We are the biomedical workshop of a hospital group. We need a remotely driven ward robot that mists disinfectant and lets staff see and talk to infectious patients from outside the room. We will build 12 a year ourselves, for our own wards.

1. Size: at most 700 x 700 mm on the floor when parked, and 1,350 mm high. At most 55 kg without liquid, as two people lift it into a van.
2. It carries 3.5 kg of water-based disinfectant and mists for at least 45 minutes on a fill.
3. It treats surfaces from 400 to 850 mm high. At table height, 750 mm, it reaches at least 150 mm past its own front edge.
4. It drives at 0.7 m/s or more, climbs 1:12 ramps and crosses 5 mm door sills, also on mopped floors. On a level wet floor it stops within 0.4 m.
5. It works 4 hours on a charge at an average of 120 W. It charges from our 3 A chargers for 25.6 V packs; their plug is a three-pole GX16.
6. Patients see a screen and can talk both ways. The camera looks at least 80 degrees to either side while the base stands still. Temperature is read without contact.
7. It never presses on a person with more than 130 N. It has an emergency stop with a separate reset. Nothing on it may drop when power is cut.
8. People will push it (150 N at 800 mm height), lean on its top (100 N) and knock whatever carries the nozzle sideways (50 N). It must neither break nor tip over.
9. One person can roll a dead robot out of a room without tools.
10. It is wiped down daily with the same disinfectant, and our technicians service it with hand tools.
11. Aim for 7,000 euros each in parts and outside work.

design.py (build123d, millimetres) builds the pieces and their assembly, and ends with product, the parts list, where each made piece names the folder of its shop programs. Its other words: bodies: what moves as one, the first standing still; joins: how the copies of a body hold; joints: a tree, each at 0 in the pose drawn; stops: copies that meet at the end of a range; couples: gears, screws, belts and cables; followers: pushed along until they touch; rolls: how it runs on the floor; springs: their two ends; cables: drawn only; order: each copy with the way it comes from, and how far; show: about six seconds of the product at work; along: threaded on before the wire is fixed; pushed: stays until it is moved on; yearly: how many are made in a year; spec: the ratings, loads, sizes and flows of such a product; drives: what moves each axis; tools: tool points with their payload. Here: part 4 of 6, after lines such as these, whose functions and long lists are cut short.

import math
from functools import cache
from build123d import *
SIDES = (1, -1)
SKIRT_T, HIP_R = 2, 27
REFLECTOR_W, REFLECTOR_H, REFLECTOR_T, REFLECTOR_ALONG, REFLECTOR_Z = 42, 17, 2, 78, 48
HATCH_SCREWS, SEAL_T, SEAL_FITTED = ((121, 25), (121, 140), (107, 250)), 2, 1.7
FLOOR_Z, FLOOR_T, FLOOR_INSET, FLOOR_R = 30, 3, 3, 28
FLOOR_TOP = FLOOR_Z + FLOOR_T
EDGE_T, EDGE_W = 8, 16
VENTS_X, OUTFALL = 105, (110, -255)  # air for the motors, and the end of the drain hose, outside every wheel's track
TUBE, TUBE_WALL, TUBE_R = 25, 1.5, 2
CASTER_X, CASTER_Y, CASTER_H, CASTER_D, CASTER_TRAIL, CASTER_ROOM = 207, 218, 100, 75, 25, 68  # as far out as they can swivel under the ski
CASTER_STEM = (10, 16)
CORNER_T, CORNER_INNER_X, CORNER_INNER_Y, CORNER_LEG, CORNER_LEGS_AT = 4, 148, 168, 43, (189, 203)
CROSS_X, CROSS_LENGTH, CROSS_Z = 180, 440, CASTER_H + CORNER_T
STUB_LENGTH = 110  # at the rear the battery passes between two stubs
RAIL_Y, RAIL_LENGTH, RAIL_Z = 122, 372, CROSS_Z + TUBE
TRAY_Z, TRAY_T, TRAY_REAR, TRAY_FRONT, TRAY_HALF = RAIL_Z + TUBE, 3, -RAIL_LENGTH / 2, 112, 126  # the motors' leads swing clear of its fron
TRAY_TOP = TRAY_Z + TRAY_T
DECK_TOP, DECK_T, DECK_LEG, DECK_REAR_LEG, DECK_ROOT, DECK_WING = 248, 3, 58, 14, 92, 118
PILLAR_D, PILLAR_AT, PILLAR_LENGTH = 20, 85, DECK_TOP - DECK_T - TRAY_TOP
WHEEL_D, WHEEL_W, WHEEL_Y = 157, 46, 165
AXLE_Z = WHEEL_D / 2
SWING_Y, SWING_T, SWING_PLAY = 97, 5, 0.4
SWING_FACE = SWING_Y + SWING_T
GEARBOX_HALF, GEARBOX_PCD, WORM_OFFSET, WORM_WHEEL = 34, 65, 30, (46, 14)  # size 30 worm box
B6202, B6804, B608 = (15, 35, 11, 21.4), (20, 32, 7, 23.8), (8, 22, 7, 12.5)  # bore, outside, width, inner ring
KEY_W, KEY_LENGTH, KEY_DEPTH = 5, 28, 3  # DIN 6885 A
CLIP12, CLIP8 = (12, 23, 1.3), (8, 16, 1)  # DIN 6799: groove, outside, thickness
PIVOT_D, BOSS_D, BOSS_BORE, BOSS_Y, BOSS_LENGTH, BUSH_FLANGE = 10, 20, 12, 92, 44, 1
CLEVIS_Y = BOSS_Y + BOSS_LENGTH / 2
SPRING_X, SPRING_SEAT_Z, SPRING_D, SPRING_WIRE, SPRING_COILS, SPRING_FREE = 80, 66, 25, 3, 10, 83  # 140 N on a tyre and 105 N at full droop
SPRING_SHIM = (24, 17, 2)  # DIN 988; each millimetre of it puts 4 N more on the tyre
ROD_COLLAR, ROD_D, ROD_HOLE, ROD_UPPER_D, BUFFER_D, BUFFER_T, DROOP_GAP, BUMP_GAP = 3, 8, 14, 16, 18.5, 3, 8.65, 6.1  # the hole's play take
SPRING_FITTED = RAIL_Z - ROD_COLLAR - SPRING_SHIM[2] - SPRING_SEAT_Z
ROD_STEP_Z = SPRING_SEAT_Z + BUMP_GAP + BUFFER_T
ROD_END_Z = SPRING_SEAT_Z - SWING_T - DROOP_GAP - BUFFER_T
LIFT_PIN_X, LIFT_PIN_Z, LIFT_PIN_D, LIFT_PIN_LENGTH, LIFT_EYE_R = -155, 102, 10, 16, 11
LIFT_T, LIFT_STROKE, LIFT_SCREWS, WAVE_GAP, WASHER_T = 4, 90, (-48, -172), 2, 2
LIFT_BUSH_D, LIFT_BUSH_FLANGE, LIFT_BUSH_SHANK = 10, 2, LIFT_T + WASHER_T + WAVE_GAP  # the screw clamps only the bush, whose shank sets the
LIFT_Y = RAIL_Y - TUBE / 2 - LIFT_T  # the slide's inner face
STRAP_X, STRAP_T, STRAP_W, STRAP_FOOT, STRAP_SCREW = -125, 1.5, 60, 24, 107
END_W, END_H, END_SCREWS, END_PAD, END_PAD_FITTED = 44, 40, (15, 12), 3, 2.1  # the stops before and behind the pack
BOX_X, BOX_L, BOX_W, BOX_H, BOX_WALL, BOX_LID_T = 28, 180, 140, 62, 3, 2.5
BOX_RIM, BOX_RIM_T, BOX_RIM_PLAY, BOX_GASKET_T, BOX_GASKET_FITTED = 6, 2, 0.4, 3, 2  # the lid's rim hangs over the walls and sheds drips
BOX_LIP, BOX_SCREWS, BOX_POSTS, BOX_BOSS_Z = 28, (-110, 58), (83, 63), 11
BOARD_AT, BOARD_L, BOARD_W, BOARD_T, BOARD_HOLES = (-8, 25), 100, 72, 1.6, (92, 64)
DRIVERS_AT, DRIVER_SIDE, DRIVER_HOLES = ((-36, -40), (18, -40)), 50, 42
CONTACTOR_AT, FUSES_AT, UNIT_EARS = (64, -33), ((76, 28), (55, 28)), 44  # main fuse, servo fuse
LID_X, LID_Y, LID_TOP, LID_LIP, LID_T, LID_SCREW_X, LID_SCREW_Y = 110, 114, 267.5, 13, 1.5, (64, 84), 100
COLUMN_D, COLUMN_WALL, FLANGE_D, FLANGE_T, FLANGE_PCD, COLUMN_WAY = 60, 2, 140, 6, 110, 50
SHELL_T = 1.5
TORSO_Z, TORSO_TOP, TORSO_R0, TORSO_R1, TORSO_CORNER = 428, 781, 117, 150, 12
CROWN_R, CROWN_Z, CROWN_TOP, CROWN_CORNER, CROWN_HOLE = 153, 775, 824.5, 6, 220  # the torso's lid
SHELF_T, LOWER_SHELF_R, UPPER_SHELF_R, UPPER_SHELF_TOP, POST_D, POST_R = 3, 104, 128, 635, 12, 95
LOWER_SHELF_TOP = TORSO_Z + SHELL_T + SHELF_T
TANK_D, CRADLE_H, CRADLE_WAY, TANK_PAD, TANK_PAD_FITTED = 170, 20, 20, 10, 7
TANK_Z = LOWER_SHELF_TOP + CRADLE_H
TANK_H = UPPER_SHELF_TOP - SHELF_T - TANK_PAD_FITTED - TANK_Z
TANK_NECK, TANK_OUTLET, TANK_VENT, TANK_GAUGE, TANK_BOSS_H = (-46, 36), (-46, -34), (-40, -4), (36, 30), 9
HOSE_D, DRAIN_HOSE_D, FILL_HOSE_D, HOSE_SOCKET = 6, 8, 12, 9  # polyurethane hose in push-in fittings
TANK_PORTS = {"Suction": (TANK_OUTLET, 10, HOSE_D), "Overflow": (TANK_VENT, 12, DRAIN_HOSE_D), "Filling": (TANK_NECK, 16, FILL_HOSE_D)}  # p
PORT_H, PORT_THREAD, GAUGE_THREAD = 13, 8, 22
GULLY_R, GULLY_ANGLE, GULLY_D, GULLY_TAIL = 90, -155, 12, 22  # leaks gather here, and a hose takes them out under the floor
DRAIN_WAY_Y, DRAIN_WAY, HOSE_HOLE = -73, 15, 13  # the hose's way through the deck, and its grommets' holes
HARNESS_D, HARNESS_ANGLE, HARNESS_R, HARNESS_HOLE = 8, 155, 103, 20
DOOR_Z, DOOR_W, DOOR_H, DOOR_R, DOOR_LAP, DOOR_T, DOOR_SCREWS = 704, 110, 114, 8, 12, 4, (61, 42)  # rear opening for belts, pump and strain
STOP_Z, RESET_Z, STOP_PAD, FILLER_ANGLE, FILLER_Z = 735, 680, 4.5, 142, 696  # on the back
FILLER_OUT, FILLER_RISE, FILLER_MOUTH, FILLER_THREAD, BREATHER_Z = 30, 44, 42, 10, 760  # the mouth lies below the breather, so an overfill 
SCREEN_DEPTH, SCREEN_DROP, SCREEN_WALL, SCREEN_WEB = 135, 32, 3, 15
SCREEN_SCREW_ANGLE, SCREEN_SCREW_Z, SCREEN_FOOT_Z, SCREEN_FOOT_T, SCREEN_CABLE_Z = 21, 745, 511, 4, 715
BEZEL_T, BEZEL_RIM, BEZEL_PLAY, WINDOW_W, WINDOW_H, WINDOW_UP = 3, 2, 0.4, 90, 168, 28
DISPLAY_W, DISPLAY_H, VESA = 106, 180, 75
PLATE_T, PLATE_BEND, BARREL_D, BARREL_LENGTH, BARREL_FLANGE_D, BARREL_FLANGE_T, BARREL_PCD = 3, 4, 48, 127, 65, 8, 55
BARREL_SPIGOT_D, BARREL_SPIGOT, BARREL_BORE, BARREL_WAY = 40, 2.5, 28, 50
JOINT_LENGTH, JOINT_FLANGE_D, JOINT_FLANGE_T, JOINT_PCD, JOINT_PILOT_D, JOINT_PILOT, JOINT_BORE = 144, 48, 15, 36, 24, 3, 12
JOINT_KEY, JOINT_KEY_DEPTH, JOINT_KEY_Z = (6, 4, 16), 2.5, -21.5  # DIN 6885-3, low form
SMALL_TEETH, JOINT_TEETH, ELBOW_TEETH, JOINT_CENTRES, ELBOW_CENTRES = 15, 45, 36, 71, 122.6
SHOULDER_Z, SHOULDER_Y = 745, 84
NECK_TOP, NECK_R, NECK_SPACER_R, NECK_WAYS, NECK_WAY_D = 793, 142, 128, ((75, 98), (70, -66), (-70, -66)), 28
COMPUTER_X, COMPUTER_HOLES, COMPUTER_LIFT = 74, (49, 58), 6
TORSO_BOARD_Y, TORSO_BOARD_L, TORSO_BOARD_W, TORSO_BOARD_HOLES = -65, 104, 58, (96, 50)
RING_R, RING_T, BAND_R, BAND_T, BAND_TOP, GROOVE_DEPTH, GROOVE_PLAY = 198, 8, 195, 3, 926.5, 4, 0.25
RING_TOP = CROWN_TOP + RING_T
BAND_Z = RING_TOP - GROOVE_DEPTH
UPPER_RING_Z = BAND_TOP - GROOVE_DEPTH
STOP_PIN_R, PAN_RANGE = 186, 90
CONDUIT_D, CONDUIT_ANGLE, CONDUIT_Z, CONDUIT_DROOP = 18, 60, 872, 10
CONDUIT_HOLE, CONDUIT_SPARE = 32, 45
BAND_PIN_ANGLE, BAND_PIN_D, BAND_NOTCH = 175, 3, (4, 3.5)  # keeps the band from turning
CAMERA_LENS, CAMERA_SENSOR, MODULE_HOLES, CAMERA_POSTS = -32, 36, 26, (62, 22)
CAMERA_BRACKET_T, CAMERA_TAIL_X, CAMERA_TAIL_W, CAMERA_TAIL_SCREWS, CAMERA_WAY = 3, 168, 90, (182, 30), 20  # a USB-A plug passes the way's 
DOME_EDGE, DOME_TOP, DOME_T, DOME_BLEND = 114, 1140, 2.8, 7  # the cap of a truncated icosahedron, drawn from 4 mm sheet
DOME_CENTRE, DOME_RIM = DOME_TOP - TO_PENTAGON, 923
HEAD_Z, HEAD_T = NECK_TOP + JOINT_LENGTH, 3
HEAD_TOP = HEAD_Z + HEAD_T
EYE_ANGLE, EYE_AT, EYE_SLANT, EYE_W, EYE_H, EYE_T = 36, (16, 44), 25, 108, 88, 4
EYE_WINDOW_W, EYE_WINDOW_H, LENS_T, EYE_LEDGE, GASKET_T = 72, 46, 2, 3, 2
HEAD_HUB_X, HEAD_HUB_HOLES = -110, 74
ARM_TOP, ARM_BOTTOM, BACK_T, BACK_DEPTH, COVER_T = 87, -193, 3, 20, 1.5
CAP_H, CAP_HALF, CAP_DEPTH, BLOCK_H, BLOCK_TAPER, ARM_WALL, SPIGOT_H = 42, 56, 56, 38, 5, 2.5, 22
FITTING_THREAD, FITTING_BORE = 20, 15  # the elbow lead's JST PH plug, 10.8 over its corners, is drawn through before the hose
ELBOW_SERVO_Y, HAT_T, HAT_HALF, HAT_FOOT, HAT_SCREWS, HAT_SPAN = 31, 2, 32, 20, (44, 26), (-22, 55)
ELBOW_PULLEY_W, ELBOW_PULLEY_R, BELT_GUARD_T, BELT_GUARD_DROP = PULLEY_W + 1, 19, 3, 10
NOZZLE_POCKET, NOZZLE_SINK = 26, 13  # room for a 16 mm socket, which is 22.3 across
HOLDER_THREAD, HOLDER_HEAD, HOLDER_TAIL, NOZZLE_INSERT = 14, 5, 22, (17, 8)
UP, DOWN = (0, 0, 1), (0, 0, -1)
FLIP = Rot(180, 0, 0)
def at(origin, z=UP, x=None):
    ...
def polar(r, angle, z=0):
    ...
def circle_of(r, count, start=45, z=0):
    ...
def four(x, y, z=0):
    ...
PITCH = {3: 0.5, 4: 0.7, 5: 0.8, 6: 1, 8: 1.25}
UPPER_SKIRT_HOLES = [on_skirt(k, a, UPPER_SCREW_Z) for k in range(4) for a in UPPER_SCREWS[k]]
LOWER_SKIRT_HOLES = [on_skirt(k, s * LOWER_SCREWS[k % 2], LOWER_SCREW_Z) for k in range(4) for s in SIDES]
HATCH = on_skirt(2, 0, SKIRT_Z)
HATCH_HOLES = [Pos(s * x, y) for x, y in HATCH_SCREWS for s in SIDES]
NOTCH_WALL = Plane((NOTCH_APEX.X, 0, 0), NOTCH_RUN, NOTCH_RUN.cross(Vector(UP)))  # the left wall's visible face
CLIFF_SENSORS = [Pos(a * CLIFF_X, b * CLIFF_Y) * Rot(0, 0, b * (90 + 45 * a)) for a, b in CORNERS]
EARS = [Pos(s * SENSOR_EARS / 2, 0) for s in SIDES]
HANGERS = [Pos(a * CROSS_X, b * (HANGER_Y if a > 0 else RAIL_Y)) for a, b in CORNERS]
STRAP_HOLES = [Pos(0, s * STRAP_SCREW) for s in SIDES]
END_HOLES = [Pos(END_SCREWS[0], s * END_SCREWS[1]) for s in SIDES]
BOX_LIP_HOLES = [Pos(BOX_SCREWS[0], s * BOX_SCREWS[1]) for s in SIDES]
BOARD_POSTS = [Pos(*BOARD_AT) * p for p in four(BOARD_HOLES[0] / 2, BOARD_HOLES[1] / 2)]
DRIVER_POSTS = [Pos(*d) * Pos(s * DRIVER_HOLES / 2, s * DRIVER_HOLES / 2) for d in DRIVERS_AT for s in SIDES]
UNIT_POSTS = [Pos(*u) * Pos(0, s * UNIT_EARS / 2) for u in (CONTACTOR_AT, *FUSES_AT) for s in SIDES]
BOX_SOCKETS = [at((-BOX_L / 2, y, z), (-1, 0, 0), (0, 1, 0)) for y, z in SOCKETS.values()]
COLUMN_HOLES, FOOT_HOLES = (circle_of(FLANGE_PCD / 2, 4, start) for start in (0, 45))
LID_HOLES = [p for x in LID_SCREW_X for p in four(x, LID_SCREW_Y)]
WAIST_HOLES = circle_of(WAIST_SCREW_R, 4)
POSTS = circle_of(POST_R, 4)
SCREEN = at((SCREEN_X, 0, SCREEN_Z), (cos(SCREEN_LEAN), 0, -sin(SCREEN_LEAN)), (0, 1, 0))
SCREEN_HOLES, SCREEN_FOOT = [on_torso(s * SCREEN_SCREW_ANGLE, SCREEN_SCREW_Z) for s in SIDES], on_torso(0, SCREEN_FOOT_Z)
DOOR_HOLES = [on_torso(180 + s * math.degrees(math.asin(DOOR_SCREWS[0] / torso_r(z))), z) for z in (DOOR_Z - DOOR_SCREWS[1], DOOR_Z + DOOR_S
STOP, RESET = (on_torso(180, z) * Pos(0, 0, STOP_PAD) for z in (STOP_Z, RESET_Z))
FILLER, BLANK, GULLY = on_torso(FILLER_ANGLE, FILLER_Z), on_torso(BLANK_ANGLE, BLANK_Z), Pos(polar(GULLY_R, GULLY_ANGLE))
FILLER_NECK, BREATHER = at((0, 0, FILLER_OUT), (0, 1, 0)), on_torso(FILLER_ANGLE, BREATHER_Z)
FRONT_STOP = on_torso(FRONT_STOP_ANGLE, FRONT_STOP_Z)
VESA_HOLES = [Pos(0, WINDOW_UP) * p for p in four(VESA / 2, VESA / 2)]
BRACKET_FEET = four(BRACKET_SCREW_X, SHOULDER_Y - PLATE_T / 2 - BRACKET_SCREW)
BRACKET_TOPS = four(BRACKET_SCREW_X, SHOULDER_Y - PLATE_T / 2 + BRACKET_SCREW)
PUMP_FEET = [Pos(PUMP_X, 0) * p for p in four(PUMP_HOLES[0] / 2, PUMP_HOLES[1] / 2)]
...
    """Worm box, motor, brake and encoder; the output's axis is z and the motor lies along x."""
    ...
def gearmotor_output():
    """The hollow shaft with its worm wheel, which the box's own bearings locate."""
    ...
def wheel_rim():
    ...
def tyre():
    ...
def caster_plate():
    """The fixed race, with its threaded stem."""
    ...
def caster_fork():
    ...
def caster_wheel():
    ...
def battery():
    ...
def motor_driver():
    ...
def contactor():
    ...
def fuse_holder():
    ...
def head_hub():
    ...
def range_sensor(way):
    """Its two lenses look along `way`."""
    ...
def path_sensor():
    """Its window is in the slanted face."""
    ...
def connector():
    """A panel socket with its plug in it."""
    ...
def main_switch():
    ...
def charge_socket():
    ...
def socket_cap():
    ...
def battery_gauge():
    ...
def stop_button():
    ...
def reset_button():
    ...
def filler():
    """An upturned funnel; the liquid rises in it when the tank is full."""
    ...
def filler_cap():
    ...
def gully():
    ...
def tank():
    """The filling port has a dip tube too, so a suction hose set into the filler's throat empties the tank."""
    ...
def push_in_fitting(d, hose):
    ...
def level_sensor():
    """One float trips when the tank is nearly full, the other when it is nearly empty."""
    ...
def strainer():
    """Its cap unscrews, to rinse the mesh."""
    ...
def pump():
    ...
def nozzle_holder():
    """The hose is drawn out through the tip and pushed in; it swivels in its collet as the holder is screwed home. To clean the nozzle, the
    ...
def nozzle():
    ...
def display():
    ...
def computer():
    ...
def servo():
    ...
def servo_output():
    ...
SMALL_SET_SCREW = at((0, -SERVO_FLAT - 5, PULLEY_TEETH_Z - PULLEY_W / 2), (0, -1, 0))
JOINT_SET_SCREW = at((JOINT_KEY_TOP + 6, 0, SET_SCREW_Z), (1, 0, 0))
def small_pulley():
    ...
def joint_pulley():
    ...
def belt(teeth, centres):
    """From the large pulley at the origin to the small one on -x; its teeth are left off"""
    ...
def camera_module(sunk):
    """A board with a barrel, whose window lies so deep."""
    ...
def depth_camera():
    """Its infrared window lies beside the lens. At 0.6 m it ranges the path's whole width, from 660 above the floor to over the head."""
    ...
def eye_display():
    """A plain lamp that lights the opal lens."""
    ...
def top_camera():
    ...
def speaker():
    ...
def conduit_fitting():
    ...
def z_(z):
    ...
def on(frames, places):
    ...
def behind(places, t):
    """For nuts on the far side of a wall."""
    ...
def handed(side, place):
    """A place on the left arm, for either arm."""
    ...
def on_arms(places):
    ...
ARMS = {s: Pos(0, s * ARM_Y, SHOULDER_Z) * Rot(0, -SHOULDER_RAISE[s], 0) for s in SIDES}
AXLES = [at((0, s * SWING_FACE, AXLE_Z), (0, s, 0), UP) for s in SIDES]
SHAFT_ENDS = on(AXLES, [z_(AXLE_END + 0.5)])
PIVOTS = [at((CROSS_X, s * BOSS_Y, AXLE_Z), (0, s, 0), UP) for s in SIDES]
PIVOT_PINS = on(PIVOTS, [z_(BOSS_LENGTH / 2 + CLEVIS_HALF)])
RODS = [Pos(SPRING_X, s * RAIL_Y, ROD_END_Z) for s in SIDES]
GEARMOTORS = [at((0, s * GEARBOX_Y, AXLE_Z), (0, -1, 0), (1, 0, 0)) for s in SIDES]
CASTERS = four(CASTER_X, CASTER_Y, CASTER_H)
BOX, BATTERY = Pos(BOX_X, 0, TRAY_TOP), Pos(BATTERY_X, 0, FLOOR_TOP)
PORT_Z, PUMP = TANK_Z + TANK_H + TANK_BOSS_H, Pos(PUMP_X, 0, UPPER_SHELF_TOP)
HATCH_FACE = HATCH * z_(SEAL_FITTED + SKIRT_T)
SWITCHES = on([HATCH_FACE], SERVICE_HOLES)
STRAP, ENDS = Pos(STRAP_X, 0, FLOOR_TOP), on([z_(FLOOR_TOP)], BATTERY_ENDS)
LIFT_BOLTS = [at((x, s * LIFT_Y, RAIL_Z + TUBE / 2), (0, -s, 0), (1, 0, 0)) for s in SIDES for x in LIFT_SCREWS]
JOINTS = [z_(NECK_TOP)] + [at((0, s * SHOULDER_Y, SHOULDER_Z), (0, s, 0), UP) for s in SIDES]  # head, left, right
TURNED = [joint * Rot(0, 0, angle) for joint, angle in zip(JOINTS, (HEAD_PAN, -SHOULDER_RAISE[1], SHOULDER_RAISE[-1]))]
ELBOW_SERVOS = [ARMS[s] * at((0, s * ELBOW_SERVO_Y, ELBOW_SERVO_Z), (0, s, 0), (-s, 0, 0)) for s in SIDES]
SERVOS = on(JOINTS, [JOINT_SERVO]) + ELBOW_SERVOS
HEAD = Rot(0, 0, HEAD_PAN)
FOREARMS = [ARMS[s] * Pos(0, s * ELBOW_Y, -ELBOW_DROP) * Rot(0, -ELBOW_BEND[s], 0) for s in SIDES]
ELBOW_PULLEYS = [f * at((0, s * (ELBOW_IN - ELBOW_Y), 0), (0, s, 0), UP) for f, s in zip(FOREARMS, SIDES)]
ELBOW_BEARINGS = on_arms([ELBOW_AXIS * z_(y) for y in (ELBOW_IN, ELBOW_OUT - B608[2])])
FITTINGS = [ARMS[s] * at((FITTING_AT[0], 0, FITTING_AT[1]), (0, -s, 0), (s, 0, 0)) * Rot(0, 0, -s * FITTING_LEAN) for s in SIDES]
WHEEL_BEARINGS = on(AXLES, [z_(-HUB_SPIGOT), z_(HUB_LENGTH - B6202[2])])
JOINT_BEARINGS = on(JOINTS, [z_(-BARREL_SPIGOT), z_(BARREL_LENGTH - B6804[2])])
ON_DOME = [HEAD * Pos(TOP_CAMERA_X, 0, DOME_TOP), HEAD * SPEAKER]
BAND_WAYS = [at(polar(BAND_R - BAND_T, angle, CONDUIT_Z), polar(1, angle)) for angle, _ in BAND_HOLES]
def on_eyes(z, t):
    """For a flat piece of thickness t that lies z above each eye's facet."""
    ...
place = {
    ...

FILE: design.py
    "Reflector": [Location(NOTCH_WALL) * Pos(REFLECTOR_ALONG, REFLECTOR_Z)],
    "Skirt screw": UPPER_SKIRT_HOLES + LOWER_SKIRT_HOLES,
    "Hatch nut": behind(on([HATCH], HATCH_HOLES), SKIRT_T),
    "Hatch": [HATCH * z_(SEAL_FITTED)],
    "Hatch seal": [HATCH * z_((SEAL_FITTED - SEAL_T) / 2)],
    "Hatch screw": on([HATCH_FACE], HATCH_HOLES),
    "Main switch": SWITCHES[:1],
    "Charge socket": SWITCHES[1:2],
    "Socket cap": [SWITCHES[1] * z_(2)],
    "Battery gauge": SWITCHES[2:],
    "Service nut": behind(SWITCHES, SKIRT_T),
    "Floor": [z_(FLOOR_Z)],
    "Floor edge": [z_(FLOOR_Z - EDGE_T)],
    "Floor screw": on(HANGERS, [z_(FLOOR_Z) * FLIP]),
    "Cliff sensor": on(CLIFF_SENSORS, [z_(FLOOR_TOP)]),
    "Cliff screw": on(on(CLIFF_SENSORS, [z_(FLOOR_TOP + 1.5)]), EARS),
    "Battery": [BATTERY],
    "Battery pad": on(ENDS, [at(((END_PAD - END_PAD_FITTED) / 2, 0, END_H / 2 + 2), (-1, 0, 0), (0, 1, 0))]),
    "Battery strap": [STRAP],
    "Strap screw": on([STRAP * z_(STRAP_T)], STRAP_HOLES),
    "Strap nut": on([STRAP * z_(-FLOOR_T) * FLIP], STRAP_HOLES),
    "Battery stop": ENDS,
    "Floor nut": behind(on(ENDS, END_HOLES), FLOOR_T),
    "Front stop screw": on([ENDS[0] * z_(STRAP_T)], END_HOLES),
    "Rear stop screw": on([ENDS[1] * z_(STRAP_T)], END_HOLES),
    "Cross rail": [Pos(CROSS_X, 0, CROSS_Z + TUBE / 2) * Rot(0, 0, 90)],
    "Stub rail": [Pos(-CROSS_X, s * (CROSS_LENGTH - STUB_LENGTH) / 2, CROSS_Z + TUBE / 2) * Rot(0, 0, 90) for s in SIDES],
    "Long rail": [Pos(0, s * RAIL_Y, RAIL_Z + TUBE / 2) for s in SIDES],
    "Rail sleeve": on(LIFT_BOLTS, [z_(-LIFT_T - TUBE)]),
    "Tray": [z_(TRAY_Z)],
    "Tray nut": behind(on([BOX], BOX_LIP_HOLES), TRAY_T),
    "Corner plate A": [CORNER, Rot(0, 0, 180) * CORNER],
    "Corner plate B": [handed(-1, CORNER), Rot(0, 0, 180) * handed(-1, CORNER)],
    "Corner nut": behind(LOWER_SKIRT_HOLES, SKIRT_T + CORNER_T),
    "Hanger": on(HANGERS, [z_(FLOOR_TOP)]),
    "Clevis": [Pos(CROSS_X, s * CLEVIS_Y, CROSS_Z) for s in SIDES],
    "Guide rod": RODS,
    "Pillar": four(PILLAR_AT, PILLAR_AT, TRAY_TOP),
    "Pillar screw": on(four(PILLAR_AT, PILLAR_AT, TRAY_Z), [FLIP]),
    "Deck": [z_(DECK_TOP)],
    "Deck nut": behind(UPPER_SKIRT_HOLES, SKIRT_T + DECK_T),
    "Lid nut": behind(on([z_(DECK_TOP)], LID_HOLES), DECK_T),
    "Deck screw": four(PILLAR_AT, PILLAR_AT, DECK_TOP),
    "Caster plate": CASTERS,
    "Caster fork": CASTERS,
    "Caster wheel": on(CASTERS, [at((-CASTER_TRAIL, 0, CASTER_D / 2 - CASTER_H), (0, 1, 0))]),
    "Caster nut": on(CASTERS, [z_(CORNER_T)]),
    "Swing arm left": [Pos(0, SWING_FACE, AXLE_Z)],
    "Swing arm right": [Pos(0, -SWING_FACE, AXLE_Z)],
    "Pivot boss": PIVOTS,
    "Lift pin": [at((LIFT_PIN_X, s * SWING_Y, LIFT_PIN_Z), (0, s, 0)) for s in SIDES],
    "Pivot bush": on(PIVOTS, [FLIP, z_(BOSS_LENGTH)]),
    "Pivot pin": PIVOT_PINS,
    "Pivot clip": on(PIVOT_PINS, [z_(PIVOT_GROOVE)]),
    "Spring": on(RODS, [z_(SPRING_SEAT_Z - ROD_END_Z)]),
    "Spring shim": on(RODS, [z_(SPRING_SEAT_Z + SPRING_FITTED - ROD_END_Z)]),
    "Buffer": on(RODS, [z_(ROD_STEP_Z - BUFFER_T - ROD_END_Z), Pos()]),
    "Rod washer": on(RODS, [FLIP]),
    "Rod screw": on(RODS, [FLIP * z_(1.5)]),
    "Wheel hub": AXLES,
    "Hub screw": on(AXLES, HUB_HOLES),
    "Wheel bearing inner": WHEEL_BEARINGS,
    "Wheel bearing outer": WHEEL_BEARINGS,
    "Wheel shaft": AXLES,
    "Shaft clip": on(AXLES, [z_(AXLE_GROOVE)]),
    "Key": on(AXLES, KEY_SEATS),
    "Gearmotor": GEARMOTORS,
    "Gearmotor output": GEARMOTORS,
    "Wheel rim": on(AXLES, [z_(WHEEL_Y - SWING_FACE)]),
    "Tyre": on(AXLES, [z_(WHEEL_Y - SWING_FACE)]),
    "Shaft washer": SHAFT_ENDS,
    "Shaft screw": on(SHAFT_ENDS, [z_(1.5)]),
    "Lift slide": [at((0, s * (LIFT_Y + LIFT_T / 2) + LIFT_T / 2, 0), (0, -1, 0), (1, 0, 0)) for s in SIDES],
    "Lift bush": on(LIFT_BOLTS, [z_(-LIFT_T)]),
    "Lift washer": LIFT_BOLTS,
    "Lift wave washer": on(LIFT_BOLTS, [z_(WASHER_T)]),
    "Lift screw": on(LIFT_BOLTS, [z_(LIFT_BUSH_SHANK + LIFT_BUSH_FLANGE - LIFT_T)]),
    "Control box": [BOX],
    "Box screw": on([BOX * z_(BOX_WALL)], BOX_LIP_HOLES),
    "Control board": [BOX * Pos(*BOARD_AT, BOX_BOSS_Z)],
    "Motor driver": [BOX * Pos(*p, BOX_BOSS_Z) for p in DRIVERS_AT],
    "Contactor": [BOX * Pos(*CONTACTOR_AT, BOX_BOSS_Z)],
    "Main fuse": [BOX * Pos(*FUSES_AT[0], BOX_BOSS_Z)],
    "Servo fuse": [BOX * Pos(*FUSES_AT[1], BOX_BOSS_Z)],
    "Board screw": on([BOX * z_(BOX_BOSS_Z + BOARD_T)], BOARD_POSTS + DRIVER_POSTS + UNIT_POSTS),
    "Connector": on([BOX], BOX_SOCKETS[:-1]),
    "Battery connector": on([BOX], BOX_SOCKETS[-1:]),
    "Connector nut": behind(on([BOX], BOX_SOCKETS), BOX_WALL),
    "Box lid": [BOX * z_(BOX_H + BOX_GASKET_FITTED)],
    "Box gasket": [BOX * z_(BOX_H + BOX_GASKET_FITTED - BOX_GASKET_T)],
    "Box lid screw": on([BOX], four(*BOX_POSTS, BOX_H + BOX_GASKET_FITTED + BOX_LID_T)),
    "Column foot": [z_(DECK_TOP) * Rot(0, 0, 45)],
    "Column": [z_(DECK_TOP + FLANGE_T)],
    "Column head": [z_(TORSO_Z - FLANGE_T)],
    "Column bolt": on([z_(DECK_TOP + FLANGE_T)], FOOT_HOLES),
    "Column nut": on([z_(DECK_TOP - DECK_T) * FLIP], FOOT_HOLES),
    "Deck lid": [z_(LID_TOP)],
    "Lid spacer": on([z_(DECK_TOP)], LID_HOLES),
    "Lid screw": on([z_(LID_TOP)], LID_HOLES),
    "Waist": [z_(LID_TOP)],
    "Waist screw": on([z_(LID_TOP + SHELL_T)], WAIST_HOLES),
    "Waist nut": on([z_(LID_TOP - LID_T) * FLIP], WAIST_HOLES),
    "Torso": [z_(TORSO_Z)],
    "Torso nut": behind([SCREEN_FOOT, *DOOR_HOLES], SHELL_T + 0.05),
    "Blanking plug": [BLANK],
    "Gully": [z_(TORSO_Z + SHELL_T) * GULLY],
    "Gully nut": [z_(TORSO_Z) * GULLY * FLIP],
    "Column grommet": [z_(TORSO_Z)],
    "Screen grommet": [Pos()],
    "Lower shelf": [z_(TORSO_Z + SHELL_T)],
    "Torso bolt": on([z_(LOWER_SHELF_TOP)], COLUMN_HOLES),
    "Post": on([z_(LOWER_SHELF_TOP)], POSTS),
    "Post screw": on([z_(TORSO_Z) * FLIP], POSTS),
    "Tank cradle": [z_(LOWER_SHELF_TOP)],
    "Tank": [z_(TANK_Z)],
    "Suction fitting": [Pos(*TANK_PORTS["Suction"][0], PORT_Z)],
    "Overflow fitting": [Pos(*TANK_PORTS["Overflow"][0], PORT_Z)],
    "Filling fitting": [Pos(*TANK_PORTS["Filling"][0], PORT_Z)],
    "Level sensor": [Pos(*TANK_GAUGE, PORT_Z)],
    "Tank pad": [z_(TANK_Z + TANK_H + (TANK_PAD_FITTED - TANK_PAD) / 2)],
    "Upper shelf": [z_(UPPER_SHELF_TOP - SHELF_T)],
    "Shelf grommet": [Pos(polar(HARNESS_R, HARNESS_ANGLE, UPPER_SHELF_TOP - SHELF_T))],
    "Hose grommet": [Pos(*OUTFALL, FLOOR_Z)],
    "Shelf nut": behind(on([z_(UPPER_SHELF_TOP)], PUMP_FEET + on([STRAINER], STRAINER_FEET)), SHELF_T),
    "Foot nut": behind(on([z_(UPPER_SHELF_TOP)], BRACKET_FEET), SHELF_T),
    "Shelf screw": on([z_(UPPER_SHELF_TOP)], POSTS),
    "Pump": [PUMP],
    "Pump screw": on([z_(UPPER_SHELF_TOP + 3)], PUMP_FEET),
    "Strainer": [z_(UPPER_SHELF_TOP) * STRAINER],
    "Strainer screw": on([z_(UPPER_SHELF_TOP + 3) * STRAINER], STRAINER_FEET),
    "Door": [Pos()],
    "Door screw": on(DOOR_HOLES, [z_(DOOR_T - 0.5)]),
    "Stop button": [STOP, FRONT_STOP],
    "Reset button": [RESET],
    "Reset nut": behind([RESET], STOP_PAD + SHELL_T),
    "Filler": [FILLER],
    "Back nut": behind([STOP], STOP_PAD + SHELL_T) + behind([p * Rot(0, 0, 30) for p in (FILLER, FRONT_STOP)], SHELL_T + 0.66),
    "Filler cap": [FILLER * FILLER_NECK * z_(FILLER_RISE)],
    "Breather": [BREATHER],
    "Breather nut": behind([BREATHER * Rot(0, 0, 30)], SHELL_T + 0.25),
    "Screen housing": [SCREEN],
    "Housing insert": on(SCREEN_HOLES, [z_(0.05) * FLIP]),
    "Housing screw": behind(SCREEN_HOLES, SHELL_T + 0.05) + [SCREEN_FOOT * z_(SCREEN_FOOT_T)],
    "Display": [SCREEN * Pos(0, WINDOW_UP, -SCREEN_WEB)],
    "Display screw": on(on([SCREEN * z_(-SCREEN_WEB - SCREEN_WALL)], VESA_HOLES), [FLIP]),
    "Bezel": [SCREEN * z_(-BEZEL_T)],
    "Shoulder bracket": [Rot(0, 0, a) * Pos(0, SHOULDER_Y, SHOULDER_Z) for a in (0, 180)],
    "Bracket screw": on([z_(UPPER_SHELF_TOP + PLATE_T)], BRACKET_FEET),
    "Bracket nut": behind(on([z_(NECK_TOP)], BRACKET_TOPS), 2 * PLATE_T),
    "Neck plate": [z_(NECK_TOP)],
    "Neck nut": behind(on([z_(NECK_TOP)], NECK_SPACERS), PLATE_T),
    "Neck grommet": [Pos(*p, NECK_TOP - PLATE_T) for p in NECK_WAYS],
    "Spray grommet": on([z_(NECK_TOP - PLATE_T)], SPRAY_WAYS),
    "Neck screw": on([z_(NECK_TOP)], BRACKET_TOPS),
    "Joint barrel": JOINTS,
    "Barrel screw": on(on(JOINTS, BARREL_HOLES), [z_(-PLATE_T) * FLIP]),
    "Barrel grommet": [Rot(0, 0, a) for a in (0, 180)],
    "Joint bearing inner": JOINT_BEARINGS,
    "Joint bearing outer": JOINT_BEARINGS,
    "Joint shaft": TURNED,
    "Joint key": on(TURNED, [JOINT_KEY_SEAT]),
    "Joint pulley": TURNED,
    "Joint set screw": on(TURNED, [JOINT_SET_SCREW]),
    "Shoulder stop": [joint * hole for joint, hole in zip(TURNED[1:], STOP_HOLES)],
    "Joint belt": JOINTS,
    "Flange screw": on(on(TURNED, JOINT_HOLES), [z_(JOINT_LENGTH + BACK_T)]),
    "Servo": SERVOS[:3],
    "Servo output": SERVOS[:3],
    "Elbow servo": ELBOW_SERVOS,
    "Elbow servo output": ELBOW_SERVOS,
    "Servo screw": on(on(SERVOS[:3], SERVO_FEET), [z_(-PLATE_T) * FLIP]) + on(on(ELBOW_SERVOS, SERVO_FEET), [z_(-HAT_T) * FLIP]),
    "Small pulley": SERVOS,
    "Small set screw": on(SERVOS, [SMALL_SET_SCREW]),
    "Computer spacer": on([z_(NECK_TOP)], COMPUTER_FEET),
    "Computer": [Pos(COMPUTER_X, 0, NECK_TOP + COMPUTER_LIFT)],
    "Computer screw": on([z_(NECK_TOP + COMPUTER_LIFT + BOARD_T)], COMPUTER_FEET),
    "Torso board spacer": on([z_(NECK_TOP)], TORSO_BOARD_FEET),
    "Torso board": [Pos(0, TORSO_BOARD_Y, NECK_TOP + COMPUTER_LIFT)],
    "Torso board screw": on([z_(NECK_TOP + COMPUTER_LIFT + BOARD_T)], TORSO_BOARD_FEET),
    "Neck spacer": on([z_(NECK_TOP)], NECK_SPACERS),
    "Torso lid": [z_(CROWN_TOP) * FLIP],
    "Lower ring": [z_(CROWN_TOP)],
    "Ring screw": on([z_(RING_TOP)], NECK_SPACERS),
    "Standoff": on([z_(RING_TOP)], STANDOFFS),
    "Standoff screw": on([z_(CROWN_TOP) * FLIP, z_(UPPER_RING_Z + RING_T)], STANDOFFS),
    "Ranger": on([z_(RING_TOP)], RANGERS),
    "Ranger screw": on(on([z_(RING_TOP + 1.5)], RANGERS), EARS),
    "Path sensor": PATH_SENSORS,
    "Path screw": on(on(PATH_SENSORS, [z_(1.5)]), EARS),
    "Path bush": on([z_(RING_TOP)], PATH_WAYS),
    "Band pin": [z_(CROWN_TOP + 1) * BAND_PIN],
    "Band": [z_(BAND_Z)],
    "Conduit grommet": BAND_WAYS[:2],
    "Upper ring": [z_(UPPER_RING_Z + RING_T) * FLIP],
    "Stop pin": on([z_(UPPER_RING_Z + RING_T)], STOP_PINS),
    "Head stop": [HEAD * Pos(STOP_PIN_R, 0, HEAD_Z) * FLIP],
    "Stop nut": behind(on([z_(UPPER_RING_Z + RING_T)], STOP_PINS), RING_T) + [HEAD * Pos(STOP_PIN_R, 0, HEAD_TOP)],
    "Camera case": [CAMERA],
    "Camera bracket": [CAMERA],
    "Lead grommet": [CAMERA * z_(-CAMERA_BRACKET_T), BAND_WAYS[2]],
    "Front camera": [CAMERA * MODULES[0] * z_(MODULE_Z)],
    "Thermometer": [CAMERA * MODULES[1] * z_(MODULE_Z)],
    "Module screw": on(on([CAMERA * z_(MODULE_Z - BOARD_T)], MODULE_POSTS), [FLIP]),
    "Case screw": on(on([CAMERA], four(*CAMERA_POSTS, -CAMERA_BRACKET_T)), [FLIP]),
    "Camera screw": on([z_(CROWN_TOP - CAMERA_BRACKET_T) * FLIP], CAMERA_TAIL_HOLES),
    "Head floor": [HEAD * z_(HEAD_Z)],
    "Head seal": [HEAD * z_(HEAD_Z)],
    "Head hub": [HEAD * Pos(HEAD_HUB_X, 0, HEAD_TOP)],
    "Head hub screw": on([HEAD * z_(HEAD_TOP + 3)], HEAD_HUB_FEET),
    "Head nut": on([HEAD * z_(HEAD_Z) * FLIP], HEAD_HUB_FEET),
    "Dome": [HEAD * z_(DOME_RIM)],
    "Dome block": on([HEAD * z_(HEAD_TOP)], DOME_BLOCKS),
    "Dome insert": on(on([HEAD * z_(HEAD_TOP)], DOME_BLOCKS), [FLIP]),
    "Thumb screw": on(on([HEAD * z_(HEAD_Z)], DOME_BLOCKS), [FLIP]),
    "Eye frame": on_eyes(0, EYE_T),
    "Eye lens": on_eyes(0, LENS_T),
    "Eye gasket": on_eyes(-DOME_T - GASKET_T, GASKET_T),
    "Eye display": [HEAD * EYES[s] * z_(-DOME_T - GASKET_T) for s in SIDES],
    "Top camera": ON_DOME[:1],
    "Speaker": ON_DOME[1:],
    "Dome nut": on(ON_DOME, [z_(-DOME_T) * FLIP]),
    **{f"Arm {part} {name}": [ARMS[s]] for part in ("back", "cap", "block", "guard") for s, name in zip(SIDES, ("left", "right"))},
    "Arm cover": [ARMS[1] * z_(ARM_MIDDLE), ARMS[-1] * z_(ARM_MIDDLE) * FLIP],
    "Arm insert": on_arms(on(CAP_HOLES + BLOCK_HOLES, [z_(-BACK_T)]) + on(COVER_HOLES, [z_(-COVER_T)])),
    "Arm screw": on_arms(CAP_HOLES + BLOCK_HOLES),
    "Cover screw": on_arms(COVER_HOLES),
    "Servo bracket": ELBOW_SERVOS,
    "Servo bracket nut": behind(on_arms(HAT_HOLES), BACK_T + HAT_T),
    "Servo bracket screw": on_arms(HAT_HOLES),
    "Conduit fitting": FITTINGS,
    "Fitting nut": on(FITTINGS, [z_(-BACK_T) * FLIP]),
    "Elbow": FOREARMS,
    "Elbow pulley": ELBOW_PULLEYS,
    "Elbow belt": on(ELBOW_SERVOS, [Pos(0, -ELBOW_CENTRES) * Rot(0, 0, -90)]),
    "Pulley insert": on(on(ELBOW_PULLEYS, ELBOW_PULLEY_HOLES), [z_(ELBOW_PULLEY_W) * FLIP]),
    "Pulley screw": on(on(ELBOW_PULLEYS, ELBOW_PULLEY_HOLES), [z_(3.5) * FLIP]),
    "Elbow bearing inner": ELBOW_BEARINGS,
    "Elbow bearing outer": ELBOW_BEARINGS,
    "Elbow pin": on_arms([ELBOW_AXIS]),
    "Elbow spacer": on_arms([ELBOW_AXIS * z_(ELBOW_IN + B608[2])]),
    "Elbow washer": on_arms([ELBOW_AXIS * FLIP]),
    "Elbow screw": on_arms([ELBOW_AXIS * FLIP * z_(1)]),
    "Forearm": FOREARMS,
    "Forearm insert": on(on(FOREARMS, FOREARM_HOLES), [z_(-ARM_WALL)]),
    "Forearm screw": on(FOREARMS, FOREARM_HOLES),
    "Nozzle insert": on(FOREARMS, [TIP * z_(-NOZZLE_SINK - NOZZLE_INSERT[1])]),
    "Nozzle holder": on(FOREARMS, [TIP * z_(-NOZZLE_SINK)]),
    "Nozzle": on(FOREARMS, [TIP * z_(HOLDER_HEAD - NOZZLE_SINK)]),
}

if __name__ == "__main__":
    assembly = Compound(children=[
        *[p * make_tray() for p in place["Tray"]],  # Tray
        *[p * clinch_nut(4) for p in place["Tray nut"]],  # Tray nut
        *[p * make_cross_rail() for p in place["Cross rail"]],  # Cross rail
        *[p * make_stub_rail() for p in place["Stub rail"]],  # Stub rail

        *[p * make_long_rail() for p in place["Long rail"]],  # Long rail
        *[p * make_rail_sleeve() for p in place["Rail sleeve"]],  # Rail sleeve
        *[p * make_corner_plate_a() for p in place["Corner plate A"]],  # Corner plate A
        *[p * make_corner_plate_b() for p in place["Corner plate B"]],  # Corner plate B
        *[p * clinch_nut(6) for p in place["Corner nut"]],  # Corner nut
        *[p * make_hanger() for p in place["Hanger"]],  # Hanger
        *[p * make_clevis() for p in place["Clevis"]],  # Clevis
        *[p * make_guide_rod() for p in place["Guide rod"]],  # Guide rod
        *[p * make_pillar() for p in place["Pillar"]],  # Pillar
        *[p * button_screw(8, 16) for p in place["Pillar screw"]],  # Pillar screw
        *[p * make_deck() for p in place["Deck"]],  # Deck
        *[p * clinch_nut(6) for p in place["Deck nut"]],  # Deck nut
        *[p * clinch_nut(4) for p in place["Lid nut"]],  # Lid nut
        *[p * button_screw(8, 16) for p in place["Deck screw"]],  # Deck screw
        *[p * make_skirt() for p in place["Skirt"]],  # Skirt
        *[p * make_notch_wall() for p in place["Notch wall"]],  # Notch wall
        *[p * button_screw(3, 10) for p in place["Notch screw"]],  # Notch screw
        *[p * lock_nut(3) for p in place["Notch nut"]],  # Notch nut
        *[p * make_reflector() for p in place["Reflector"]],  # Reflector
        *[p * flanged_screw(10) for p in place["Skirt screw"]],  # Skirt screw
        *[p * clinch_nut(4) for p in place["Hatch nut"]],  # Hatch nut
        *[p * make_hatch() for p in place["Hatch"]],  # Hatch
        *[p * make_hatch_seal() for p in place["Hatch seal"]],  # Hatch seal
        *[p * button_screw(4, 8) for p in place["Hatch screw"]],  # Hatch screw
        *[p * main_switch() for p in place["Main switch"]],  # Main switch
        *[p * charge_socket() for p in place["Charge socket"]],  # Charge socket
        *[p * socket_cap() for p in place["Socket cap"]],  # Socket cap
        *[p * battery_gauge() for p in place["Battery gauge"]],  # Battery gauge
        *[p * panel_nut(16) for p in place["Service nut"]],  # Service nut
        *[p * make_floor() for p in place["Floor"]],  # Floor
        *[p * make_floor_edge() for p in place["Floor edge"]],  # Floor edge
        *[p * flanged_screw(12) for p in place["Floor screw"]],  # Floor screw
        *[p * range_sensor(DOWN) for p in place["Cliff sensor"]],  # Cliff sensor
        *[p * cap_screw(3, 5) for p in place["Cliff screw"]],  # Cliff screw
        *[p * battery() for p in place["Battery"]],  # Battery
        *[p * make_battery_pad() for p in place["Battery pad"]],  # Battery pad
        *[p * make_battery_strap() for p in place["Battery strap"]],  # Battery strap
        *[p * cap_screw(5, 12) for p in place["Strap screw"]],  # Strap screw
        *[p * lock_nut(5) for p in place["Strap nut"]],  # Strap nut
        *[p * make_battery_stop() for p in place["Battery stop"]],  # Battery stop
        *[p * clinch_nut(4) for p in place["Floor nut"]],  # Floor nut
        *[p * cap_screw(4, 8) for p in place["Front stop screw"]],  # Front stop screw
        *[p * thumb_screw() for p in place["Rear stop screw"]],  # Rear stop screw
        *[p * caster_plate() for p in place["Caster plate"]],  # Caster plate
        *[p * caster_fork() for p in place["Caster fork"]],  # Caster fork
        *[p * caster_wheel() for p in place["Caster wheel"]],  # Caster wheel
        *[p * lock_nut(CASTER_STEM[0]) for p in place["Caster nut"]],  # Caster nut
        *[p * make_swing_arm_left() for p in place["Swing arm left"]],  # Swing arm left
        *[p * make_swing_arm_right() for p in place["Swing arm right"]],  # Swing arm right
        *[p * make_pivot_boss() for p in place["Pivot boss"]],  # Pivot boss
        *[p * make_lift_pin() for p in place["Lift pin"]],  # Lift pin
        *[p * bush() for p in place["Pivot bush"]],  # Pivot bush
        *[p * make_pivot_pin() for p in place["Pivot pin"]],  # Pivot pin
        *[p * e_clip(CLIP8) for p in place["Pivot clip"]],  # Pivot clip
        *[p * make_spring() for p in place["Spring"]],  # Spring
        *[p * sleeve(*SPRING_SHIM) for p in place["Spring shim"]],  # Spring shim
        *[p * make_buffer() for p in place["Buffer"]],  # Buffer
        *[p * sleeve(25, 5.3, 1.5) for p in place["Rod washer"]],  # Rod washer
        *[p * button_screw(5, 12) for p in place["Rod screw"]],  # Rod screw
        *[p * make_wheel_hub() for p in place["Wheel hub"]],  # Wheel hub
        *[p * cap_screw(6, 20) for p in place["Hub screw"]],  # Hub screw
        *[p * inner_ring(B6202) for p in place["Wheel bearing inner"]],  # Wheel bearing inner
        *[p * outer_ring(B6202) for p in place["Wheel bearing outer"]],  # Wheel bearing outer
        *[p * make_wheel_shaft() for p in place["Wheel shaft"]],  # Wheel shaft
        *[p * e_clip(CLIP12) for p in place["Shaft clip"]],  # Shaft clip
        *[p * key(KEY_W, KEY_W, KEY_LENGTH) for p in place["Key"]],  # Key
        *[p * gearmotor() for p in place["Gearmotor"]],  # Gearmotor
        *[p * gearmotor_output() for p in place["Gearmotor output"]],  # Gearmotor output
        *[p * wheel_rim() for p in place["Wheel rim"]],  # Wheel rim
        *[p * tyre() for p in place["Tyre"]],  # Tyre
        *[p * sleeve(25, 6.4, 1.5) for p in place["Shaft washer"]],  # Shaft washer
        *[p * button_screw(6, 12) for p in place["Shaft screw"]],  # Shaft screw
        *[p * make_lift_slide() for p in place["Lift slide"]],  # Lift slide
        *[p * lift_bush() for p in place["Lift bush"]],  # Lift bush
        *[p * sleeve(20, 10.5, WASHER_T) for p in place["Lift washer"]],  # Lift washer
        *[p * wave_washer(18, 10.5, 0.25) for p in place["Lift wave washer"]],  # Lift wave washer
        *[p * cap_screw(6, 20) for p in place["Lift screw"]],  # Lift screw
        *[p * make_control_box() for p in place["Control box"]],  # Control box
        *[p * thumb_screw() for p in place["Box screw"]],  # Box screw
        *[p * make_control_board() for p in place["Control board"]],  # Control board
        *[p * motor_driver() for p in place["Motor driver"]],  # Motor driver
        *[p * contactor() for p in place["Contactor"]],  # Contactor
        *[p * fuse_holder() for p in place["Main fuse"]],  # Main fuse
        *[p * fuse_holder() for p in place["Servo fuse"]],  # Servo fuse
        *[p * tapping_screw(2.9, 9.5) for p in place["Board screw"]],  # Board screw
        *[p * connector() for p in place["Connector"]],  # Connector
        *[p * connector() for p in place["Battery connector"]],  # Battery connector
        *[p * panel_nut(20) for p in place["Connector nut"]],  # Connector nut
        *[p * make_box_lid() for p in place["Box lid"]],  # Box lid
        *[p * make_box_gasket() for p in place["Box gasket"]],  # Box gasket
        *[p * tapping_screw(2.9, 13) for p in place["Box lid screw"]],  # Box lid screw
        *[p * make_column_foot() for p in place["Column foot"]],  # Column foot
        *[p * make_column() for p in place["Column"]],  # Column
        *[p * make_column_head() for p in place["Column head"]],  # Column head
        *[p * cap_screw(8, 20) for p in place["Column bolt"]],  # Column bolt
        *[p * lock_nut(8) for p in place["Column nut"]],  # Column nut
        *[p * make_deck_lid() for p in place["Deck lid"]],  # Deck lid
        *[p * sleeve(8, 4.3, LID_TOP - LID_T - DECK_TOP) for p in place["Lid spacer"]],  # Lid spacer
        *[p * button_screw(4, 25) for p in place["Lid screw"]],  # Lid screw
        *[p * make_waist() for p in place["Waist"]],  # Waist
        *[p * button_screw(4, 10) for p in place["Waist screw"]],  # Waist screw
        *[p * lock_nut(4) for p in place["Waist nut"]],  # Waist nut
        *[p * make_torso() for p in place["Torso"]],  # Torso
        *[p * clinch_nut(4) for p in place["Torso nut"]],  # Torso nut
        *[p * blanking_plug() for p in place["Blanking plug"]],  # Blanking plug
        *[p * gully() for p in place["Gully"]],  # Gully
        *[p * panel_nut(GULLY_D) for p in place["Gully nut"]],  # Gully nut
        *[p * wall_grommet(0, SCREEN_CABLE_Z, HARNESS_HOLE, HARNESS_HOLE - 4) for p in place["Screen grommet"]],  # Screen grommet
        *[p * make_lower_shelf() for p in place["Lower shelf"]],  # Lower shelf
        *[p * grommet(COLUMN_WAY, SHELL_T + SHELF_T, HARNESS_D) for p in place["Column grommet"]],  # Column grommet
        *[p * cap_screw(6, 12) for p in place["Torso bolt"]],  # Torso bolt
        *[p * make_post() for p in place["Post"]],  # Post
        *[p * cap_screw(6, 16) for p in place["Post screw"]],  # Post screw
        *[p * make_tank_cradle() for p in place["Tank cradle"]],  # Tank cradle
        *[p * tank() for p in place["Tank"]],  # Tank
        *[p * push_in_fitting(*TANK_PORTS["Suction"][1:]) for p in place["Suction fitting"]],  # Suction fitting
        *[p * push_in_fitting(*TANK_PORTS["Overflow"][1:]) for p in place["Overflow fitting"]],  # Overflow fitting
        *[p * push_in_fitting(*TANK_PORTS["Filling"][1:]) for p in place["Filling fitting"]],  # Filling fitting
        *[p * level_sensor() for p in place["Level sensor"]],  # Level sensor
        *[p * make_tank_pad() for p in place["Tank pad"]],  # Tank pad
        *[p * make_upper_shelf() for p in place["Upper shelf"]],  # Upper shelf
        *[p * grommet(HARNESS_HOLE, SHELF_T) for p in place["Shelf grommet"]],  # Shelf grommet
        *[p * grommet(HOSE_HOLE, SHELF_T, DRAIN_HOSE_D) for p in place["Hose grommet"]],  # Hose grommet
        *[p * clinch_nut(4) for p in place["Shelf nut"]],  # Shelf nut
        *[p * clinch_nut(5) for p in place["Foot nut"]],  # Foot nut
        *[p * button_screw(6, 16) for p in place["Shelf screw"]],  # Shelf screw
        *[p * pump() for p in place["Pump"]],  # Pump
        *[p * cap_screw(4, 8) for p in place["Pump screw"]],  # Pump screw
        *[p * strainer() for p in place["Strainer"]],  # Strainer
        *[p * cap_screw(4, 8) for p in place["Strainer screw"]],  # Strainer screw
        *[p * make_door() for p in place["Door"]],  # Door
        *[p * button_screw(4, 8) for p in place["Door screw"]],  # Door screw
        *[p * stop_button() for p in place["Stop button"]],  # Stop button
        *[p * reset_button() for p in place["Reset button"]],  # Reset button
        *[p * panel_nut(16) for p in place["Reset nut"]],  # Reset nut
        *[p * filler() for p in place["Filler"]],  # Filler
        *[p * panel_nut(22) for p in place["Back nut"]],  # Back nut
        *[p * filler_cap() for p in place["Filler cap"]],  # Filler cap
        *[p * gully() for p in place["Breather"]],  # Breather
        *[p * panel_nut(GULLY_D) for p in place["Breather nut"]],  # Breather nut
        *[p * make_screen_housing() for p in place["Screen housing"]],  # Screen housing
        *[p * insert(4, 6) for p in place["Housing insert"]],  # Housing insert
        *[p * button_screw(4, 8) for p in place["Housing screw"]],  # Housing screw
        *[p * display() for p in place["Display"]],  # Display
        *[p * button_screw(4, 8) for p in place["Display screw"]],  # Display screw
        *[p * make_bezel() for p in place["Bezel"]],  # Bezel
        *[p * make_shoulder_bracket() for p in place["Shoulder bracket"]],  # Shoulder bracket
        *[p * clinch_nut(5) for p in place["Bracket nut"]],  # Bracket nut
        *[p * cap_screw(5, 8) for p in place["Bracket screw"]],  # Bracket screw
        *[p * make_neck_plate() for p in place["Neck plate"]],  # Neck plate
        *[p * clinch_nut(5) for p in place["Neck nut"]],  # Neck nut
        *[p * grommet(NECK_WAY_D, PLATE_T) for p in place["Neck grommet"]],  # Neck grommet
        *[p * grommet(HOSE_HOLE, PLATE_T) for p in place["Spray grommet"]],  # Spray grommet
        *[p * cap_screw(5, 8) for p in place["Neck screw"]],  # Neck screw
        *[p * make_joint_barrel() for p in place["Joint barrel"]],  # Joint barrel
        *[p * cap_screw(4, 10) for p in place["Barrel screw"]],  # Barrel screw
        *[p * wall_grommet(90, SHOULDER_Z, BARREL_WAY, BARREL_D - 4) for p in place["Barrel grommet"]],  # Barrel grommet
        *[p * inner_ring(B6804) for p in place["Joint bearing inner"]],  # Joint bearing inner
        *[p * outer_ring(B6804) for p in place["Joint bearing outer"]],  # Joint bearing outer
        *[p * make_joint_shaft() for p in place["Joint shaft"]],  # Joint shaft
        *[p * key(*JOINT_KEY) for p in place["Joint key"]],  # Joint key
        *[p * joint_pulley() for p in place["Joint pulley"]],  # Joint pulley
        *[p * set_screw(4, 6) for p in place["Joint set screw"]],  # Joint set screw
        *[p * cap_screw(4, 10) for p in place["Shoulder stop"]],  # Shoulder stop
        *[p * belt(JOINT_TEETH, JOINT_CENTRES) for p in place["Joint belt"]],  # Joint belt
        *[p * cap_screw(5, 12) for p in place["Flange screw"]],  # Flange screw
        *[p * servo() for p in place["Servo"]],  # Servo
        *[p * servo_output() for p in place["Servo output"]],  # Servo output
        *[p * servo() for p in place["Elbow servo"]],  # Elbow servo
        *[p * servo_output() for p in place["Elbow servo output"]],  # Elbow servo output
        *[p * cap_screw(3, 8) for p in place["Servo screw"]],  # Servo screw
        *[p * small_pulley() for p in place["Small pulley"]],  # Small pulley
        *[p * set_screw(4, 5) for p in place["Small set screw"]],  # Small set screw
        *[p * sleeve(5, 2.7, COMPUTER_LIFT) for p in place["Computer spacer"]],  # Computer spacer
        *[p * computer() for p in place["Computer"]],  # Computer
        *[p * cap_screw(2.5, 12) for p in place["Computer screw"]],  # Computer screw
        *[p * sleeve(5, 2.7, COMPUTER_LIFT) for p in place["Torso board spacer"]],  # Torso board spacer
        *[p * make_torso_board() for p in place["Torso board"]],  # Torso board
        *[p * cap_screw(2.5, 10) for p in place["Torso board screw"]],  # Torso board screw
        *[p * sleeve(10, 5.3, CROWN_TOP - SHELL_T - NECK_TOP) for p in place["Neck spacer"]],  # Neck spacer
        *[p * make_torso_lid() for p in place["Torso lid"]],  # Torso lid
        *[p * make_lower_ring() for p in place["Lower ring"]],  # Lower ring
        *[p * cap_screw(5, 45) for p in place["Ring screw"]],  # Ring screw
        *[p * standoff() for p in place["Standoff"]],  # Standoff
        *[p * button_screw(5, 16) for p in place["Standoff screw"]],  # Standoff screw
        *[p * range_sensor((0, -1, 0)) for p in place["Ranger"]],  # Ranger
        *[p * cap_screw(3, 8) for p in place["Ranger screw"]],  # Ranger screw
        *[p * path_sensor() for p in place["Path sensor"]],  # Path sensor
        *[p * cap_screw(3, 6) for p in place["Path screw"]],  # Path screw
        *[p * lead_bush() for p in place["Path bush"]],  # Path bush
        *[p * sleeve(BAND_PIN_D, 1.8, 6) for p in place["Band pin"]],  # Band pin
        *[p * make_band() for p in place["Band"]],  # Band
        *[p * grommet(CONDUIT_HOLE, BAND_T, CONDUIT_D) for p in place["Conduit grommet"]],  # Conduit grommet
        *[p * make_upper_ring() for p in place["Upper ring"]],  # Upper ring
        *[p * cap_screw(5, 16) for p in place["Stop pin"]],  # Stop pin
        *[p * cap_screw(5, 10) for p in place["Head stop"]],  # Head stop
        *[p * lock_nut(5) for p in place["Stop nut"]],  # Stop nut
        *[p * make_camera_case() for p in place["Camera case"]],  # Camera case
        *[p * make_camera_bracket() for p in place["Camera bracket"]],  # Camera bracket
        *[p * grommet(CAMERA_WAY, CAMERA_BRACKET_T) for p in place["Lead grommet"]],  # Lead grommet
        *[p * depth_camera() for p in place["Front camera"]],  # Front camera
        *[p * camera_module(4) for p in place["Thermometer"]],  # Thermometer
        *[p * tapping_screw(2.9, 9.5) for p in place["Module screw"]],  # Module screw
        *[p * tapping_screw(2.9, 9.5) for p in place["Case screw"]],  # Case screw
        *[p * button_screw(4, 12) for p in place["Camera screw"]],  # Camera screw
        *[p * make_head_floor() for p in place["Head floor"]],  # Head floor
        *[p * head_seal() for p in place["Head seal"]],  # Head seal
        *[p * head_hub() for p in place["Head hub"]],  # Head hub
        *[p * cap_screw(4, 12) for p in place["Head hub screw"]],  # Head hub screw
        *[p * lock_nut(4) for p in place["Head nut"]],  # Head nut
        *[p * make_dome() for p in place["Dome"]],  # Dome
        *[p * make_dome_block() for p in place["Dome block"]],  # Dome block
        *[p * insert(4, 8) for p in place["Dome insert"]],  # Dome insert
        *[p * thumb_screw() for p in place["Thumb screw"]],  # Thumb screw
        *[p * make_eye_frame() for p in place["Eye frame"]],  # Eye frame
        *[p * make_eye_lens() for p in place["Eye lens"]],  # Eye lens
        *[p * make_eye_gasket() for p in place["Eye gasket"]],  # Eye gasket
        *[p * eye_display() for p in place["Eye display"]],  # Eye display
        *[p * top_camera() for p in place["Top camera"]],  # Top camera
        *[p * speaker() for p in place["Speaker"]],  # Speaker
        *[p * panel_nut(16) for p in place["Dome nut"]],  # Dome nut
        *[p * make_arm_back_left() for p in place["Arm back left"]],  # Arm back left
        *[p * make_arm_back_right() for p in place["Arm back right"]],  # Arm back right
        *[p * make_arm_cap_left() for p in place["Arm cap left"]],  # Arm cap left
        *[p * make_arm_cap_right() for p in place["Arm cap right"]],  # Arm cap right
        *[p * make_arm_block_left() for p in place["Arm block left"]],  # Arm block left
        *[p * make_arm_block_right() for p in place["Arm block right"]],  # Arm block right
        *[p * make_arm_guard_left() for p in place["Arm guard left"]],  # Arm guard left
        *[p * make_arm_guard_right() for p in place["Arm guard right"]],  # Arm guard right
        *[p * make_arm_cover() for p in place["Arm cover"]],  # Arm cover
        *[p * insert(4, 6) for p in place["Arm insert"]],  # Arm insert
        *[p * button_screw(4, 10) for p in place["Arm screw"]],  # Arm screw
        *[p * button_screw(4, 8) for p in place["Cover screw"]],  # Cover screw
        *[p * make_servo_bracket() for p in place["Servo bracket"]],  # Servo bracket
        *[p * clinch_nut(4) for p in place["Servo bracket nut"]],  # Servo bracket nut
        *[p * button_screw(4, 8) for p in place["Servo bracket screw"]],  # Servo bracket screw
        *[p * conduit_fitting() for p in place["Conduit fitting"]],  # Conduit fitting
        *[p * panel_nut(FITTING_THREAD) for p in place["Fitting nut"]],  # Fitting nut
        *[p * make_elbow() for p in place["Elbow"]],  # Elbow
        *[p * make_elbow_pulley() for p in place["Elbow pulley"]],  # Elbow pulley
        *[p * belt(ELBOW_TEETH, ELBOW_CENTRES) for p in place["Elbow belt"]],  # Elbow belt
        *[p * insert(3, 6) for p in place["Pulley insert"]],  # Pulley insert
        *[p * cap_screw(3, 20) for p in place["Pulley screw"]],  # Pulley screw
        *[p * inner_ring(B608) for p in place["Elbow bearing inner"]],  # Elbow bearing inner
        *[p * outer_ring(B608) for p in place["Elbow bearing outer"]],  # Elbow bearing outer
        *[p * make_elbow_pin() for p in place["Elbow pin"]],  # Elbow pin
        *[p * make_elbow_spacer() for p in place["Elbow spacer"]],  # Elbow spacer
        *[p * sleeve(12, 4.3, 1) for p in place["Elbow washer"]],  # Elbow washer
        *[p * button_screw(4, 10) for p in place["Elbow screw"]],  # Elbow screw
        *[p * make_forearm() for p in place["Forearm"]],  # Forearm
        *[p * insert(3, 6) for p in place["Forearm insert"]],  # Forearm insert
        *[p * button_screw(3, 8) for p in place["Forearm screw"]],  # Forearm screw
        *[p * sleeve(NOZZLE_INSERT[0], HOLDER_THREAD, NOZZLE_INSERT[1]) for p in place["Nozzle insert"]],  # Nozzle insert
        *[p * nozzle_holder() for p in place["Nozzle holder"]],  # Nozzle holder
        *[p * nozzle() for p in place["Nozzle"]],  # Nozzle
    ])

# ================================================================ the product
WHITE, BLACK, BLACK_PLASTIC, FRAME_PAINT = "#e6ebef paint", "#141414 paint", "#141414 plastic", "dark grey paint"
STAINLESS, BLACKENED = "stainless steel", "blackened steel"
CASTER, WHEEL, WIDE_WASHER = "swivel castor 75 mm with stem M10 x 16", "puncture-proof wheel 157 x 46 with foam-filled tyre and keyed hub, bore 15", "wide washer 6.4 x 25 x 1.5"
GEARMOTOR = "worm gear motor size 30, 30:1, 24 V 150 W, with spring brake and encoder"
SERVO = "bus servo motor 24 V 20 W, 2.1 N m, 8 N m peak, 30 rpm, with spring brake and multi-turn absolute encoder"
ELBOW_SERVO = "bus servo motor 24 V 5 W, 0.5 N m, 0.9 N m at stall, 30 rpm, back-drivable, with spring brake that slips at 0.3 N m and multi-turn absolute encoder"


def made(folder, material, finish):
    return {"folder": folder, "material": material, "finish": finish}


def bought(name, finish=None, material=None, grams=None, *threads):
    return {k: v for k, v in {"bought": name, "finish": finish, "material": material, "grams": grams, "threads": list(threads)}.items() if v}


def xyz(point):
    return [round(v, 3) for v in (point.position if isinstance(point, Location) else Vector(point))]


def thread(d, start, end, pitch, male=False):
    return {"male": male, "d": d, "pitch": pitch, "from": xyz(start), "to": xyz(end)}


def panel_thread(d):
    return thread(d, (0, 0, 0), (0, 0, -PANEL_THREAD), 1.5, True)


def port_thread(d):
    return thread(d, (0, 0, 0), (0, 0, -PORT_THREAD), 1.5, True)


def bought_fitting(d, hose):
    return bought(f"push-in fitting M{d} with seal, for {hose} mm hose", BLACK_PLASTIC, "PP", hose / 2, port_thread(d))


def set_thread(screw, above, below):
    return thread(4, screw * z_(above), screw * z_(-below), PITCH[4])


def threads_at(places, d, depth):
    return [thread(d, p, p * z_(-depth), PITCH[d]) for p in places]


GEARBOX_THREADS = threads_at(on([z_(GEARBOX_HALF), FLIP * z_(GEARBOX_HALF)], circle_of(GEARBOX_PCD / 2, 4)), 6, 12)
DISPLAY_THREADS = threads_at(on(four(VESA / 2, VESA / 2), [FLIP]), 4, 7)
SERVO_THREADS = threads_at(on(SERVO_FEET, [FLIP]), 3, 8)
STANDOFF_THREADS = threads_at([FLIP, z_(UPPER_RING_Z - RING_TOP)], 5, 12)
THUMB_SCREW = bought("knurled brass thumb screw M4 x 8, tall head, with locking patch", "brass", "brass", 15, thread(4, (0, 0, 0), (0, 0, -THUMB_SHANK), PITCH[4], True))

pieces = {
    "Tray": made("tray", "mild steel S235", FRAME_PAINT),
    "Tray nut": bought("CLINCH M4"),
    "Cross rail": made("cross_rail", "mild steel S235", FRAME_PAINT),
    "Stub rail": made("stub_rail", "mild steel S235", FRAME_PAINT),
    "Long rail": made("long_rail", "mild steel S235", FRAME_PAINT),
    "Rail sleeve": made("rail_sleeve", "mild steel S235", FRAME_PAINT),
    "Corner plate A": made("corner_plate_a", "mild steel S235", FRAME_PAINT),
    "Corner plate B": made("corner_plate_b", "mild steel S235", FRAME_PAINT),
    "Corner nut": bought("CLINCH M6"),
    "Hanger": made("hanger", "mild steel S235", FRAME_PAINT),
    "Clevis": made("clevis", "mild steel S235", FRAME_PAINT),
    "Guide rod": made("guide_rod", "mild steel S235", FRAME_PAINT),
    "Pillar": made("pillar", "aluminium 6061-T6", "aluminium"),
    "Pillar screw": bought("ISO7380 M8x16", STAINLESS),
    "Deck": made("deck", "mild steel S235", FRAME_PAINT),
    "Deck nut": bought("CLINCH M6"),
    "Lid nut": bought("CLINCH M4"),
